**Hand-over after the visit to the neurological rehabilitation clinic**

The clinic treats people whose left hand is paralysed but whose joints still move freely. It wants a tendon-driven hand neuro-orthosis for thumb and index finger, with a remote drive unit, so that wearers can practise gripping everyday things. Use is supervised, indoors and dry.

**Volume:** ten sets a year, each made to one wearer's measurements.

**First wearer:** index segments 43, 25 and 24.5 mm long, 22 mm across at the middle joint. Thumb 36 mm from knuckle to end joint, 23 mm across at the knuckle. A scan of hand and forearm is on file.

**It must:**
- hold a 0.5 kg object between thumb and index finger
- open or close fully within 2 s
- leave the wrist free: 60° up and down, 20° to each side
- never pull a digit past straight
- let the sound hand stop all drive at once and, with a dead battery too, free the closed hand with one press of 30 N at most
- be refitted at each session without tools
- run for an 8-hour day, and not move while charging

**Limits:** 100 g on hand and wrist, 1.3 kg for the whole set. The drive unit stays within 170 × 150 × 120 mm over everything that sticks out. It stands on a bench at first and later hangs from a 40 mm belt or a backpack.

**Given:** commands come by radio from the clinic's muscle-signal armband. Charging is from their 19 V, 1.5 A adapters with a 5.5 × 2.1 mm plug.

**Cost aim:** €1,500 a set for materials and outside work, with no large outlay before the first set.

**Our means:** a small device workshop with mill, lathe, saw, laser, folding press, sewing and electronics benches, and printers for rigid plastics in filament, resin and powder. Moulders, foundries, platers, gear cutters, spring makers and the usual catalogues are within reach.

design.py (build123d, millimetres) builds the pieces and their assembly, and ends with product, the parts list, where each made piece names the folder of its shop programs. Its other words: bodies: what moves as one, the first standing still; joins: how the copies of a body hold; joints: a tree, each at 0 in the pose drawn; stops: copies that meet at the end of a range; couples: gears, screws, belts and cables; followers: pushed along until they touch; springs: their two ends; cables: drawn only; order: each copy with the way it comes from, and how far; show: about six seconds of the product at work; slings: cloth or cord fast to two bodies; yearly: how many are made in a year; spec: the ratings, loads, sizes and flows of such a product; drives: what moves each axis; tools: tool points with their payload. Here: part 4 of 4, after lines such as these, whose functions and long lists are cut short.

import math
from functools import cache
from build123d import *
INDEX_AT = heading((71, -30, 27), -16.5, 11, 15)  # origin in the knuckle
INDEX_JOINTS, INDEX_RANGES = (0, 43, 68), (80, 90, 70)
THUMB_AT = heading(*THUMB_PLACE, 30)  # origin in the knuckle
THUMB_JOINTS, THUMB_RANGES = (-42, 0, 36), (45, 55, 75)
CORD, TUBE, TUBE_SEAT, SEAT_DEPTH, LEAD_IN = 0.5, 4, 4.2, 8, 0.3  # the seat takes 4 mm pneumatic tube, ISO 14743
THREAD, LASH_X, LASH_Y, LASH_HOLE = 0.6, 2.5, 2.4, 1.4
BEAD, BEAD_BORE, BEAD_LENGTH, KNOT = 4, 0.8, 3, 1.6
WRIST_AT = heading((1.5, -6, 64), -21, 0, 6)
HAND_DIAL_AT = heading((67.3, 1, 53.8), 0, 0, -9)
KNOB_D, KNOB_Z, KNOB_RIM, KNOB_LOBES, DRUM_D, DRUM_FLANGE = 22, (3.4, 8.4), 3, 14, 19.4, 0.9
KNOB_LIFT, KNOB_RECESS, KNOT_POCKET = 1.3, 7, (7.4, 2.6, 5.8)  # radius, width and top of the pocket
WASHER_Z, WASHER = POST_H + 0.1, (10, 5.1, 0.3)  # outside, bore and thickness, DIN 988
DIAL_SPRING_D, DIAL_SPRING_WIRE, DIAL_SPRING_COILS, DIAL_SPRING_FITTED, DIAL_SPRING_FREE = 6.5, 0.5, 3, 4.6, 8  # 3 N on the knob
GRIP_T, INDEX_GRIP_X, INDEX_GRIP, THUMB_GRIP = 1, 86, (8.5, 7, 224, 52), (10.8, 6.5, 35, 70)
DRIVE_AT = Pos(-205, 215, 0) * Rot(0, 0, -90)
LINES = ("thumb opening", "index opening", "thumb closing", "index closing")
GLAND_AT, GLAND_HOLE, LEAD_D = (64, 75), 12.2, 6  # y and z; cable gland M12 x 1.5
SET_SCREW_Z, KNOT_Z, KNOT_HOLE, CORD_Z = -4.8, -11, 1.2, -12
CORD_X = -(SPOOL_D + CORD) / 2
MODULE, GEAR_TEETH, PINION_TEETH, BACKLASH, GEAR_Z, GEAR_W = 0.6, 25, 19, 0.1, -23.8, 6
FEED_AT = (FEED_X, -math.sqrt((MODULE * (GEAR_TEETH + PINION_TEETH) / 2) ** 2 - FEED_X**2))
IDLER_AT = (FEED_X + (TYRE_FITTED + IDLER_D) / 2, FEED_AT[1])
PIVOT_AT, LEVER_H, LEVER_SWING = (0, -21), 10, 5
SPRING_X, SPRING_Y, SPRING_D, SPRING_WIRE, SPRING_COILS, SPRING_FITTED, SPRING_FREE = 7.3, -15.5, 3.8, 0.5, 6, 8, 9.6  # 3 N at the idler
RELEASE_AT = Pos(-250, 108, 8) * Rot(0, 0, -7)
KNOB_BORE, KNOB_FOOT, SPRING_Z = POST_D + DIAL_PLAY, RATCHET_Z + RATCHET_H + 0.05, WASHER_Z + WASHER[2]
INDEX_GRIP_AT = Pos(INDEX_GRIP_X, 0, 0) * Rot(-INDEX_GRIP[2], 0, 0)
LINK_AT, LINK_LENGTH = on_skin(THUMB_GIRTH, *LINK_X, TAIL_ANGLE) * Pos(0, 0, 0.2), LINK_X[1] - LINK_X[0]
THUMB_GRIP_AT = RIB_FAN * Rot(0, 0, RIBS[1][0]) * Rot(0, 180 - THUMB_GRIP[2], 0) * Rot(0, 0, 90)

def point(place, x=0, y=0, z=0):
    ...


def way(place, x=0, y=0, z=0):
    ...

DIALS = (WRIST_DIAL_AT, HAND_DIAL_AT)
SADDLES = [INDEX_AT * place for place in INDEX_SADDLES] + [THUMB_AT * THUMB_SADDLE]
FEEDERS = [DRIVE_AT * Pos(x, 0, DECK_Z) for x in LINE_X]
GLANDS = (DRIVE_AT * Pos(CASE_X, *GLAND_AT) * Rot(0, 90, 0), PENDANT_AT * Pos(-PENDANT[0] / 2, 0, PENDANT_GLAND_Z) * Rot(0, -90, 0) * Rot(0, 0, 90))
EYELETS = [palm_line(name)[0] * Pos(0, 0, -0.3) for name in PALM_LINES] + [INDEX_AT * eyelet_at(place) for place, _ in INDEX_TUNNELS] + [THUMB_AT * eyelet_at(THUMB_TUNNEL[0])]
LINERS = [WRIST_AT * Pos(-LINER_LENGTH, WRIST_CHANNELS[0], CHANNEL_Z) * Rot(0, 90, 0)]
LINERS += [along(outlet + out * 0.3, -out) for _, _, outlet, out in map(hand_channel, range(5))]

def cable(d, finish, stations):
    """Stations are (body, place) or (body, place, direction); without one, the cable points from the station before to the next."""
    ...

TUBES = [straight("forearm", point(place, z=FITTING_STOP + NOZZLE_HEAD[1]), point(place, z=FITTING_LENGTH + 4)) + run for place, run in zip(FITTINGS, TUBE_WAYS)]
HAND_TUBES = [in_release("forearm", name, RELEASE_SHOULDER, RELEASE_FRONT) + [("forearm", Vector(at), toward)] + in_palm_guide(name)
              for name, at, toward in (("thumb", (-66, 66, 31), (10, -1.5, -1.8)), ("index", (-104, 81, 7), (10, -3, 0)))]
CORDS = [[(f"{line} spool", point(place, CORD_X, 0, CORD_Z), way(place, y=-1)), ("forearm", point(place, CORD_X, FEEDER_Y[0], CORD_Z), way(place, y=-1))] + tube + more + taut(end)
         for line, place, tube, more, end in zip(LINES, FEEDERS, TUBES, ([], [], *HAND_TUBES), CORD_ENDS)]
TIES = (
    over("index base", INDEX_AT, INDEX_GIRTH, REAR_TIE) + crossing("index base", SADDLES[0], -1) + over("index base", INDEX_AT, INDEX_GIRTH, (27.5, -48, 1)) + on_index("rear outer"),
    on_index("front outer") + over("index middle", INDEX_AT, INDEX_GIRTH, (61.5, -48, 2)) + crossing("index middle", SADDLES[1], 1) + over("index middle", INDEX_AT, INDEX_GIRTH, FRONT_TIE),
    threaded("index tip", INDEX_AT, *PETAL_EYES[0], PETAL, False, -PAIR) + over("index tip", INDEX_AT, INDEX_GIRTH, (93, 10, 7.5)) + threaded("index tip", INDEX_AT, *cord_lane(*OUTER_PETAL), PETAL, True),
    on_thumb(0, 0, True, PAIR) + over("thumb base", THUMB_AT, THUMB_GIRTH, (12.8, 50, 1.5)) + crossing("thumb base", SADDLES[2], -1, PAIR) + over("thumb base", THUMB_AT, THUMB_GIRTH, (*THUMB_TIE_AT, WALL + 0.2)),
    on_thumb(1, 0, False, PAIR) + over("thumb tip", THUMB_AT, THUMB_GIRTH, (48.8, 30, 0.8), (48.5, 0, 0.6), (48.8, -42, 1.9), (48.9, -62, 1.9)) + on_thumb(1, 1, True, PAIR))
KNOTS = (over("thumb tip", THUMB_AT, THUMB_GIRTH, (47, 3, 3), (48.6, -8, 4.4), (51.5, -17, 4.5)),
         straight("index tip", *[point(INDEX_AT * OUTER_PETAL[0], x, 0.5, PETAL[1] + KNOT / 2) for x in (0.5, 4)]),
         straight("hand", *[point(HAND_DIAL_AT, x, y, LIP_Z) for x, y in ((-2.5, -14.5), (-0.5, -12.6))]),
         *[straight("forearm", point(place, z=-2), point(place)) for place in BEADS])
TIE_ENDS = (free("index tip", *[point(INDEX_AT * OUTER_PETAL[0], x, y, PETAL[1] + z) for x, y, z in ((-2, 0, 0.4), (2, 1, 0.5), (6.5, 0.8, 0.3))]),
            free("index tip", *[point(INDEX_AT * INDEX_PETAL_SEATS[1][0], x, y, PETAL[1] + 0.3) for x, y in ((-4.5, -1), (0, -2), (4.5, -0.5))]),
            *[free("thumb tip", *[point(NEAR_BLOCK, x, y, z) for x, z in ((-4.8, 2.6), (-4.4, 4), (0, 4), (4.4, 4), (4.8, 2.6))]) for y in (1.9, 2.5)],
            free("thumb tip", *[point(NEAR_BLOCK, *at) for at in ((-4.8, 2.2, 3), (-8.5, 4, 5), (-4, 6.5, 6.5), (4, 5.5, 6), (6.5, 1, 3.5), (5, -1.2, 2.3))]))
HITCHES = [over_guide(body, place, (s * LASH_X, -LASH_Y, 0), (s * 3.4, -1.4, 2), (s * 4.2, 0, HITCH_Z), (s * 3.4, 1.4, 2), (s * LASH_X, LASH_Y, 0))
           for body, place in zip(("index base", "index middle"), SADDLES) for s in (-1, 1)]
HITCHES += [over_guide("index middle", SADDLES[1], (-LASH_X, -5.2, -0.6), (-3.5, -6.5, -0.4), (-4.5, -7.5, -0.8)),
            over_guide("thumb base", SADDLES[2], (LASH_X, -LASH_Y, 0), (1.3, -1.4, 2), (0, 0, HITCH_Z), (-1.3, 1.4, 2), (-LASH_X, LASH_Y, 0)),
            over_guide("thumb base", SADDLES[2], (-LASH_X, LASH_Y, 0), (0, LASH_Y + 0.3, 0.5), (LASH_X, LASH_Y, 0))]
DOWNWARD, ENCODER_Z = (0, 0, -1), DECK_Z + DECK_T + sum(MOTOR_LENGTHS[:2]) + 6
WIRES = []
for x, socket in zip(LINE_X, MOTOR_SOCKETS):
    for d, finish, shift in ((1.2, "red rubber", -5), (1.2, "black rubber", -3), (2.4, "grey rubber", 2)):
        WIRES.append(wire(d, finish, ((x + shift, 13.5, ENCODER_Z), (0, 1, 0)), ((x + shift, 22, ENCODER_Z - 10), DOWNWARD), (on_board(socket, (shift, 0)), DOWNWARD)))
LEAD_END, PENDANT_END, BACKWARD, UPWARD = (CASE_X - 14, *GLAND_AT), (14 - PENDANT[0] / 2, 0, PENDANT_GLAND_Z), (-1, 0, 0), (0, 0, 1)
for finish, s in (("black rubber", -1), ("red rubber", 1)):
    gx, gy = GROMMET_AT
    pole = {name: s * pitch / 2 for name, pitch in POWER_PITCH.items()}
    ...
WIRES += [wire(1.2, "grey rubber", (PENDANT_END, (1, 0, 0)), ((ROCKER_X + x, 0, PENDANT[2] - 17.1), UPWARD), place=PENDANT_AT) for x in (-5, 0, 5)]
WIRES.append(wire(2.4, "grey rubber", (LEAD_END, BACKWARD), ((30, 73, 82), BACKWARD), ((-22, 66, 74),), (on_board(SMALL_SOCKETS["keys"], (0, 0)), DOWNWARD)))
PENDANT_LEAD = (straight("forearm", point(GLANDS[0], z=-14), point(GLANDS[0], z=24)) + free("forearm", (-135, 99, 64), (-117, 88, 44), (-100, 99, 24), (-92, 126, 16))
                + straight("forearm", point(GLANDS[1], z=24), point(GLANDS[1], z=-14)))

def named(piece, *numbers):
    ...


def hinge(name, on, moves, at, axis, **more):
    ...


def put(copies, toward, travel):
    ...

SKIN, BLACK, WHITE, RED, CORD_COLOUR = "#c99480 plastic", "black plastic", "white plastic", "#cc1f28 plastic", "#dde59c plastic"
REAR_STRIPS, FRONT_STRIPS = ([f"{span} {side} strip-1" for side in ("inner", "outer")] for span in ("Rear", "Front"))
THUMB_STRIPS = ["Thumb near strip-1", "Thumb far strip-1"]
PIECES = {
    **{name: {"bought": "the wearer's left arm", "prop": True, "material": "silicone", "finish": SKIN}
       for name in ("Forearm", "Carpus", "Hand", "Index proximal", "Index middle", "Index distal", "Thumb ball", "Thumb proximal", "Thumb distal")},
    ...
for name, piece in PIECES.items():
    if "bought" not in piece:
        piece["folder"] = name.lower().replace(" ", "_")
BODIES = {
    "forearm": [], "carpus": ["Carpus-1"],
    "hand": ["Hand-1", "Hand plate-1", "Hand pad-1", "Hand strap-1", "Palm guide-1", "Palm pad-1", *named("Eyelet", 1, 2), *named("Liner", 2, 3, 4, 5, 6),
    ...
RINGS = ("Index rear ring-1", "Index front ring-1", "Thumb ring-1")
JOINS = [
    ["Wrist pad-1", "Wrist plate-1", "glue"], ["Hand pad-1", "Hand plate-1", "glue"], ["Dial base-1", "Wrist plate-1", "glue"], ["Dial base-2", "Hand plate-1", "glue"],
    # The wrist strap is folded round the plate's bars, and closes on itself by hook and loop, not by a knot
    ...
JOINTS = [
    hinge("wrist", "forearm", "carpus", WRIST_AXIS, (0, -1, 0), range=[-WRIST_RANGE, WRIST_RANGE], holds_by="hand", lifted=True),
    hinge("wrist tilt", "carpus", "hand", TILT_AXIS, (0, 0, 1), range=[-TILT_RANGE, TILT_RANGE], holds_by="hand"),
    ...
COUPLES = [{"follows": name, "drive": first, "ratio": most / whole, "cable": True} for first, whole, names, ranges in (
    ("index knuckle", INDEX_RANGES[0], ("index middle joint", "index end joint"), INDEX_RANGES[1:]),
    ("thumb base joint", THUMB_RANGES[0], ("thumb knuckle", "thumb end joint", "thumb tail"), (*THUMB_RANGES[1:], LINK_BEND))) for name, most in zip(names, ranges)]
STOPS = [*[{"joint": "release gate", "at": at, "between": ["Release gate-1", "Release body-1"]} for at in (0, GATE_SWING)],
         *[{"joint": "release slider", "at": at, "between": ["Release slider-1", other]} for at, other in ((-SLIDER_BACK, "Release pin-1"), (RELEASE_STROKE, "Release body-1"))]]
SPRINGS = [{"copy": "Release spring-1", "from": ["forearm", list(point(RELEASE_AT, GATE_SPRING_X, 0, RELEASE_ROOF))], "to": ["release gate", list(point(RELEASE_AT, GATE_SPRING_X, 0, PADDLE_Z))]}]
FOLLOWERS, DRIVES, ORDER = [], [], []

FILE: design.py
for k, (name, on, place) in enumerate(zip(("wrist dial", "hand dial"), ("forearm", "hand"), DIALS), 1):
    base, knob, washer, spring, cap, screw, winding = (f"{piece}-{k}" for piece in ("Dial base", "Dial knob", "Dial washer", "Dial spring", "Dial cap", "Dial screw", "Cord winding"))
    axis = way(place, z=1)
    BODIES.update({f"{name} washer": [washer], f"{name} knob": [knob, winding]})
    JOINS.append([winding, knob, "linked"])
    JOINTS += [{"name": f"{name} release", "type": "slide", "on": on, "moves": f"{name} washer", "at": list(point(place, z=WASHER_Z)), "axis": list(axis), "range": [0, KNOB_LIFT]},
               hinge(name, f"{name} washer", f"{name} knob", point(place, z=KNOB_Z[0]), axis, holds_by=[knob, base])]
    FOLLOWERS.append({"joint": f"{name} release", "between": [knob, base], "toward": -1})
    SPRINGS.append({"copy": spring, "from": [on, list(point(place, z=SPRING_Z + DIAL_SPRING_FITTED))], "to": [f"{name} washer", list(point(place, z=SPRING_Z))]})
    ORDER.append({"group": name, "steps": [{"put": [base]}, put(knob, axis, 10), put(washer, axis, 10), put(spring, axis, 10), put(cap, axis, 10), put(screw, -axis, 12)]})

# Cord that each spool winds in as its digit closes fully, and the closing cords' lever arms at the first joint
CORD_TRAVEL, CORD_ARM = dict(zip(LINES, (-64, -69, 58, 75))), {"index closing": 20, "thumb closing": 20}
WRIST_TRAVEL = {"thumb opening": (-36, 13)}  # what its spool gives and takes up besides, over the wrist's range
# N m for 42 N in the cord, and at the drivers' current limits 84 N closing and 53 N opening; degrees a second at 11.1 V
MOTOR_RATED, CLOSING_PEAK, OPENING_PEAK, MOTOR_SPEED, TUBE_EFFICIENCY = 0.2, 0.4, 0.25, 600, 0.7
for k, (line, place) in enumerate(zip(LINES, FEEDERS), 1):
    first, whole = ("index knuckle", INDEX_RANGES[0]) if "index" in line else ("thumb base joint", THUMB_RANGES[0])
    ratio = math.degrees(CORD_TRAVEL[line] / -CORD_X) / whole
    turns = [end + math.degrees(more / -CORD_X) for end, more in zip(sorted((0, ratio * whole)), WRIST_TRAVEL.get(line, (0, 0)))]
    one = lambda piece: f"{piece}-{k}"
    two = lambda piece: named(piece, 2 * k - 1, 2 * k)
    spool_body, gear, feed, lever, roller = (f"{line} {part}" for part in ("spool", "gear", "feeder", "lever", "idler"))
    housing, side, front = one("Feeder housing"), way(place, x=1), way(place, y=-1)
    BODIES.update({spool_body: [one(p) for p in ("Motor shaft", "Spool", "Spool screw", "Spool axle", "Bearing inner ring", "Shim")], gear: [one("Feed gear"), one("Clutch")],
                   feed: [one("Feed pinion"), one("Feed tyre")], lever: [one("Idler lever"), one("Idler pin")], roller: [one("Idler")]})
    # The axle is pressed into the bearing before the feeder meets its motor: a punch in the spool's bore drives it down onto an anvil under the inner ring, so neither balls nor gearbox take the force
    JOINS += [[one("Spool axle"), one("Spool"), "press"], [one("Clutch"), one("Feed gear"), "press"], [one("Bearing inner ring"), one("Spool axle"), "press"], [one("Feed tyre"), one("Feed pinion"), "press"],
              [one("Idler pin"), one("Idler lever"), "press"], [one("Nozzle"), one("Fitting"), "glue"],
              *[[copy, housing, "press"] for copy in (one("Bearing outer ring"), one("Feeder pin"), one("Pivot pin"), *two("Insert"), one("Fitting insert"), one("Adjuster insert"))]]
    JOINTS += [hinge(spool_body, "forearm", spool_body, point(place, z=CORD_Z), (0, 0, -1), range=turns),
               hinge(gear, "forearm", gear, point(place, z=GEAR_Z + GEAR_W / 2), (0, 0, -1)),
               hinge(feed, "forearm", feed, point(place, *FEED_AT, CORD_Z), UPWARD),
               hinge(lever, "forearm", lever, point(place, *PIVOT_AT, CORD_Z), (0, 0, -1), range=[0, LEVER_SWING]),
               hinge(roller, lever, roller, point(place, *IDLER_AT, CORD_Z), (0, 0, -1))]
    COUPLES += [{"follows": spool_body, "drive": first, "ratio": ratio, "cable": True},
                {"follows": gear, "drive": spool_body, "friction": True, "between": [one("Clutch"), one("Spool axle")]},
                {"follows": feed, "drive": gear, "ratio": GEAR_TEETH / PINION_TEETH, "between": [one("Feed pinion"), one("Feed gear")]},
                {"follows": roller, "drive": feed, "friction": True, "between": [one("Idler"), one("Feed tyre")]}]
    STOPS += [{"joint": lever, "at": 0, "between": [one("Idler"), one("Feed tyre")]}, {"joint": lever, "at": LEVER_SWING, "between": [one("Idler"), housing]}]
    SPRINGS.append({"copy": one("Idler spring"), "from": ["forearm", list(point(place, SPRING_X, SPRING_Y - SPRING_FITTED, CORD_Z))], "to": [lever, list(point(place, SPRING_X, SPRING_Y, CORD_Z))]})
    # A closing motor is rated at its digit's first joint, an opening motor at its spool
    joint, gain, peak, speed = (first, CORD_ARM[line] / -CORD_X * TUBE_EFFICIENCY, CLOSING_PEAK, MOTOR_SPEED / ratio) if line in CORD_ARM else (spool_body, 1, OPENING_PEAK, MOTOR_SPEED)
    DRIVES.append({"joint": joint, "by": [one("Gearmotor"), one("Motor shaft")], "rated": round(MOTOR_RATED * gain, 2), "peak": round(peak * gain, 2), "speed": round(speed)})
    ORDER += [{"group": f"{line} spool", "steps": [{"put": [one("Spool")]}, put(one("Spool axle"), DOWNWARD, 20)]},
              {"group": gear, "steps": [{"put": [one("Feed gear")]}, put(one("Clutch"), UPWARD, 10)]},
              {"group": feed, "steps": [{"put": [one("Feed pinion")]}, put(one("Feed tyre"), UPWARD, 20)]},
              {"group": lever, "steps": [{"put": [one("Idler lever")]}, put(one("Idler"), -side, 10), put(one("Idler pin"), UPWARD, 22)]},
              {"group": f"{line} fitting", "steps": [{"put": [one("Fitting")]}, put(one("Nozzle"), front, 34)]},
              {"group": line, "steps": [{"put": [housing]}, put(two("Insert"), UPWARD, 8), put(one("Fitting insert"), front, 8), put(one("Adjuster insert"), front, 8),
                                        put([one("Bearing outer ring"), one("Bearing inner ring")], UPWARD, 32), put([one("Feeder pin"), one("Pivot pin")], UPWARD, 32),
                                        put(one("Shim"), UPWARD, 28), put(f"@{gear}", UPWARD, 28), put(f"@{line} spool", UPWARD, 32), put(f"@{feed}", UPWARD, 28), put(f"@{lever}", UPWARD, 22),
                                        put(one("Idler spring"), front, 16), put(one("Adjuster"), front, 8), put(f"@{line} fitting", front, 20)]}]

FOUR, EIGHT = range(1, 5), range(1, 9)
INDEX_OUT, THUMB_OUT, WRIST_OUT, SIDE = way(INDEX_AT, x=1), way(THUMB_AT, x=1), way(WRIST_AT, z=1), way(DRIVE_AT, x=1)
ORDER += [
    {"group": "deck", "steps": [
        {"put": ["Drive frame-1"]}, put(named("Standoff", *FOUR), DOWNWARD, 12), put("Grommet-1", SIDE, 16), put("Thermal cut-out-1", UPWARD, 12),
        *[step for k, line in enumerate(LINES, 1) for step in (
            put([f"Gearmotor-{k}", f"Motor shaft-{k}"], UPWARD, 25), put(named("Motor screw", 2 * k - 1, 2 * k), DOWNWARD, 14), put(f"@{line}", DOWNWARD, 32))],
        # Each spool slides on its motor's shaft until the feeder is screwed tight, and is fixed only then, so that the bearing has no end load
        put(named("Feeder screw", *EIGHT), UPWARD, 70), put(named("Spool screw", *FOUR), way(DRIVE_AT, y=1), 14),
        put("Battery pad-1", DOWNWARD, 10), put("Board-1", UPWARD, 65), put(named("Board screw", *FOUR), UPWARD, 12)]},
    {"group": "cover", "steps": [{"put": ["Drive cover-1"]}, put(named("Insert", 9, 10, 11, 12), DOWNWARD, 8), put("Gland-1", SIDE, 10),
                                 {"put": ["Gland nut-1"], "path": [list(-SIDE * 14), [0, 0, -55]]}, put("Switch-1", UPWARD, 20)]},
    {"group": "pendant", "steps": [{"put": ["Pendant case-1"]}, put("Gland-2", way(GLANDS[1], z=1), 10), {"put": ["Gland nut-2"], "path": [list(way(GLANDS[1], z=-8)), [0, 0, -26]]},
                                   put("Stop button-1", UPWARD, 32), put("Stop nut-1", DOWNWARD, 40), put("Grip rocker-1", UPWARD, 20),
                                   put("Pendant lid-1", DOWNWARD, 8), put(named("Lid screw", 1, 2), DOWNWARD, 14)]},
    {"group": "release", "steps": [{"put": ["Release body-1"]}, put("Release slider-1", way(RELEASE_AT, x=-1), 26), put("Release spring-1", UPWARD, 8), put("Release gate-1", UPWARD, 16),
                                   put(named("Release pin", 1, 2), way(RELEASE_AT, y=-1), 24), put(named("Stop bead", 1, 2), UPWARD, 12), {"put": ["Release strap-1"], "in_place": "threaded"}]},
    {"group": "palm unit", "steps": [{"put": ["Palm guide-1"]}, *[put(f"Eyelet-{k}", way(EYELETS[k - 1], z=-1), 6) for k in (1, 2)], put("Palm pad-1", UPWARD, 25)]},
    {"group": "drive unit", "steps": [
        {"put": ["Drive tray-1"]}, put("Charging socket-1", SIDE, 16), {"put": ["Socket nut-1"], "path": [list(-SIDE * 12), [0, 0, 30]]}, put("Battery-1", UPWARD, 32), put("@deck", UPWARD, 35),
        put("@cover", UPWARD, 70), put(named("Case screw", *FOUR), DOWNWARD, 42), put(named("Foot", *FOUR), DOWNWARD, 5)]},
    {"group": "wrist unit", "steps": [{"put": ["Wrist plate-1"]}, put("Liner-1", way(WRIST_AT, x=1), 10), put("@wrist dial", WRIST_OUT, 10), put("Wrist pad-1", -WRIST_OUT, 8)]},
    {"group": "hand unit", "steps": [{"put": ["Hand plate-1"]}, *[put(f"Liner-{k}", way(LINERS[k - 1], z=-1), 14) for k in range(2, 7)],
                                     put("@hand dial", way(HAND_DIAL_AT, z=1), 10), put("Hand pad-1", DOWNWARD, 12)]},
    *[{"group": ring[:-2].lower(), "steps": [{"put": [ring]}, put(f"Cord guide-{k}", way(SADDLES[k - 1], z=1), 8), {"put": named("Lashing", 2 * k - 1, 2 * k), "in_place": "tied"},
                                            put(f"Eyelet-{k + 2}", way(EYELETS[k + 1], z=1), 8), *more]}
      for k, (ring, more) in enumerate(zip(RINGS, ([], [], [put("Thumb link-1", way(THUMB_AT * LINK_AT, z=-1), 5), put("Thumb tail-1", way(THUMB_AT * LINK_AT, z=1), 8)])), 1)],
    {"group": "index cap", "steps": [{"put": ["Index cap-1"]}, put("Grip pad-1", way(INDEX_AT * INDEX_GRIP_AT, z=1), 5)]},
    {"group": "thumb cap", "steps": [{"put": ["Thumb cap-1"]}, put("Thumb grip pad-1", way(THUMB_AT * THUMB_GRIP_AT, z=1), 5)]},
    {"put": [f"{name}-1" for name, piece in PIECES.items() if piece.get("prop")]},
    put("@wrist unit", WRIST_OUT, 20), {"put": ["Wrist strap-1"], "in_place": "wound"},
    put("@hand unit", UPWARD, 20), put("@palm unit", DOWNWARD, 30), {"put": ["Hand strap-1"], "in_place": "wound"},
    put("@index rear ring", INDEX_OUT, 80), put("@index front ring", INDEX_OUT, 50), put("@index cap", INDEX_OUT, 25),
    put("@thumb ring", THUMB_OUT, 100), put("@thumb cap", THUMB_OUT, 30), {"put": REAR_STRIPS + FRONT_STRIPS + THUMB_STRIPS, "in_place": "threaded"},
    put("@drive unit", UPWARD, 20), put("@pendant", UPWARD, 20), put("@release", UPWARD, 20), {"put": named("Cord winding", 1, 2), "in_place": "wound"},
]

product = {
    "name": "Tendon-driven hand neuro-orthosis",
    "yearly": 10,
    "pieces": PIECES,
    "bodies": BODIES,
    "joins": JOINS,
    "joints": JOINTS,
    "stops": STOPS,
    "couples": COUPLES,
    "slings": [[copy, *bodies] for copies, *bodies in (
        (REAR_STRIPS, "index base", "index middle"), (FRONT_STRIPS, "index middle", "index tip"), (THUMB_STRIPS, "thumb base", "thumb tip")) for copy in copies],
    "springs": SPRINGS,
    "followers": FOLLOWERS,
    "drives": DRIVES,
    "tools": [{"on": "Grip pad-1", "at": list(point(INDEX_AT * INDEX_GRIP_AT, z=INDEX_GRIP[0] + GRIP_T)), "payload_kg": 0.25},
              {"on": "Thumb grip pad-1", "at": list(point(THUMB_AT * THUMB_GRIP_AT, z=THUMB_GRIP[0] + GRIP_T)), "payload_kg": 0.25}],  # a 0.5 kg object between them
    # Rails: VBAT, 11.1 V 10 A from the battery, through J1, the 5 A fuse and the rocker switch on J2. +3V3, 1 A, comes from the converter U6 on VBAT and stays on in a stop.
    #   VM, 11.1 V 5 A, is VBAT behind the stop button on J3 and the thermal cut-out on J9.
    # Charging socket: a 19 V 1.5 A adapter on J10 feeds the charger U8 through a 2 A fuse, a clamp and a blocking diode, so the socket is dead; while it is plugged in, Q1 shuts all four bridges.
    #   U8 charges at 1 A up to 12.34 V (4.11 V a cell) and ends the charge by its timer, with the switch on or off; the battery's thermistor on J12 stops it under 0 and over 40 deg C.
    # Gearmotors 1 to 4: H-bridges U1 to U4 on VM, limited by their shunts to 0.6 A (opening) and 0.9 A (closing); red and black lead to J4 to J7.
    # Encoders 1 to 4: +3V3, ground and two channels to the controller U5; grey four-core lead to J4 to J7.
    # Homing: an opening motor winds in at low current while its partner pays out, until the bead on the closing cord lands in the release. That cord then reins the
    #   digit at straight, at any pose of the wrist, for its tube crosses the wrist; the closing motor takes up its slack, and its encoder counts the digit's pose from there.
    # Pendant: its stop button opens VM, which U5 reads through a divider; its rocker on J11 opens and closes the hand. U7 is the watchdog.
    # The muscle signals of a separate armband, which is no part of the orthosis, reach U5 by radio.
    "cables": [*[cable(TUBE, "#1f66d0 plastic" if "thumb" in line else BLACK, run) for line, run in zip(LINES + LINES[2:], TUBES + HAND_TUBES)],
               *[cable(CORD, CORD_COLOUR, run) for run in (*CORDS, *TIES, *TIE_ENDS)], *[cable(KNOT, CORD_COLOUR, run) for run in KNOTS],
               *[cable(THREAD, "black fabric", run) for run in HITCHES],
               cable(LEAD_D, "grey rubber", PENDANT_LEAD), *WIRES],
    "order": ORDER,
    "show": [{"move": {"hand dial": -90, "wrist dial": -90}, "seconds": 0.8}, {"move": {"wrist": 50}, "seconds": 1},
             {"move": {"index knuckle": 49, "thumb base joint": 29}, "seconds": 1.2}, {"move": {"wrist tilt": 12}, "seconds": 0.6},
             {"move": {"index knuckle": 0, "thumb base joint": 0, "wrist tilt": 0}, "seconds": 1.2}, {"move": {"wrist": 0}, "seconds": 1}],
    # 33 W is the draw with all four drivers at their limits; a day's use averages about 3 W
    "spec": {"grams": 1000, "volts": 11.1, "watts": 33, "run_hours": 8},
}
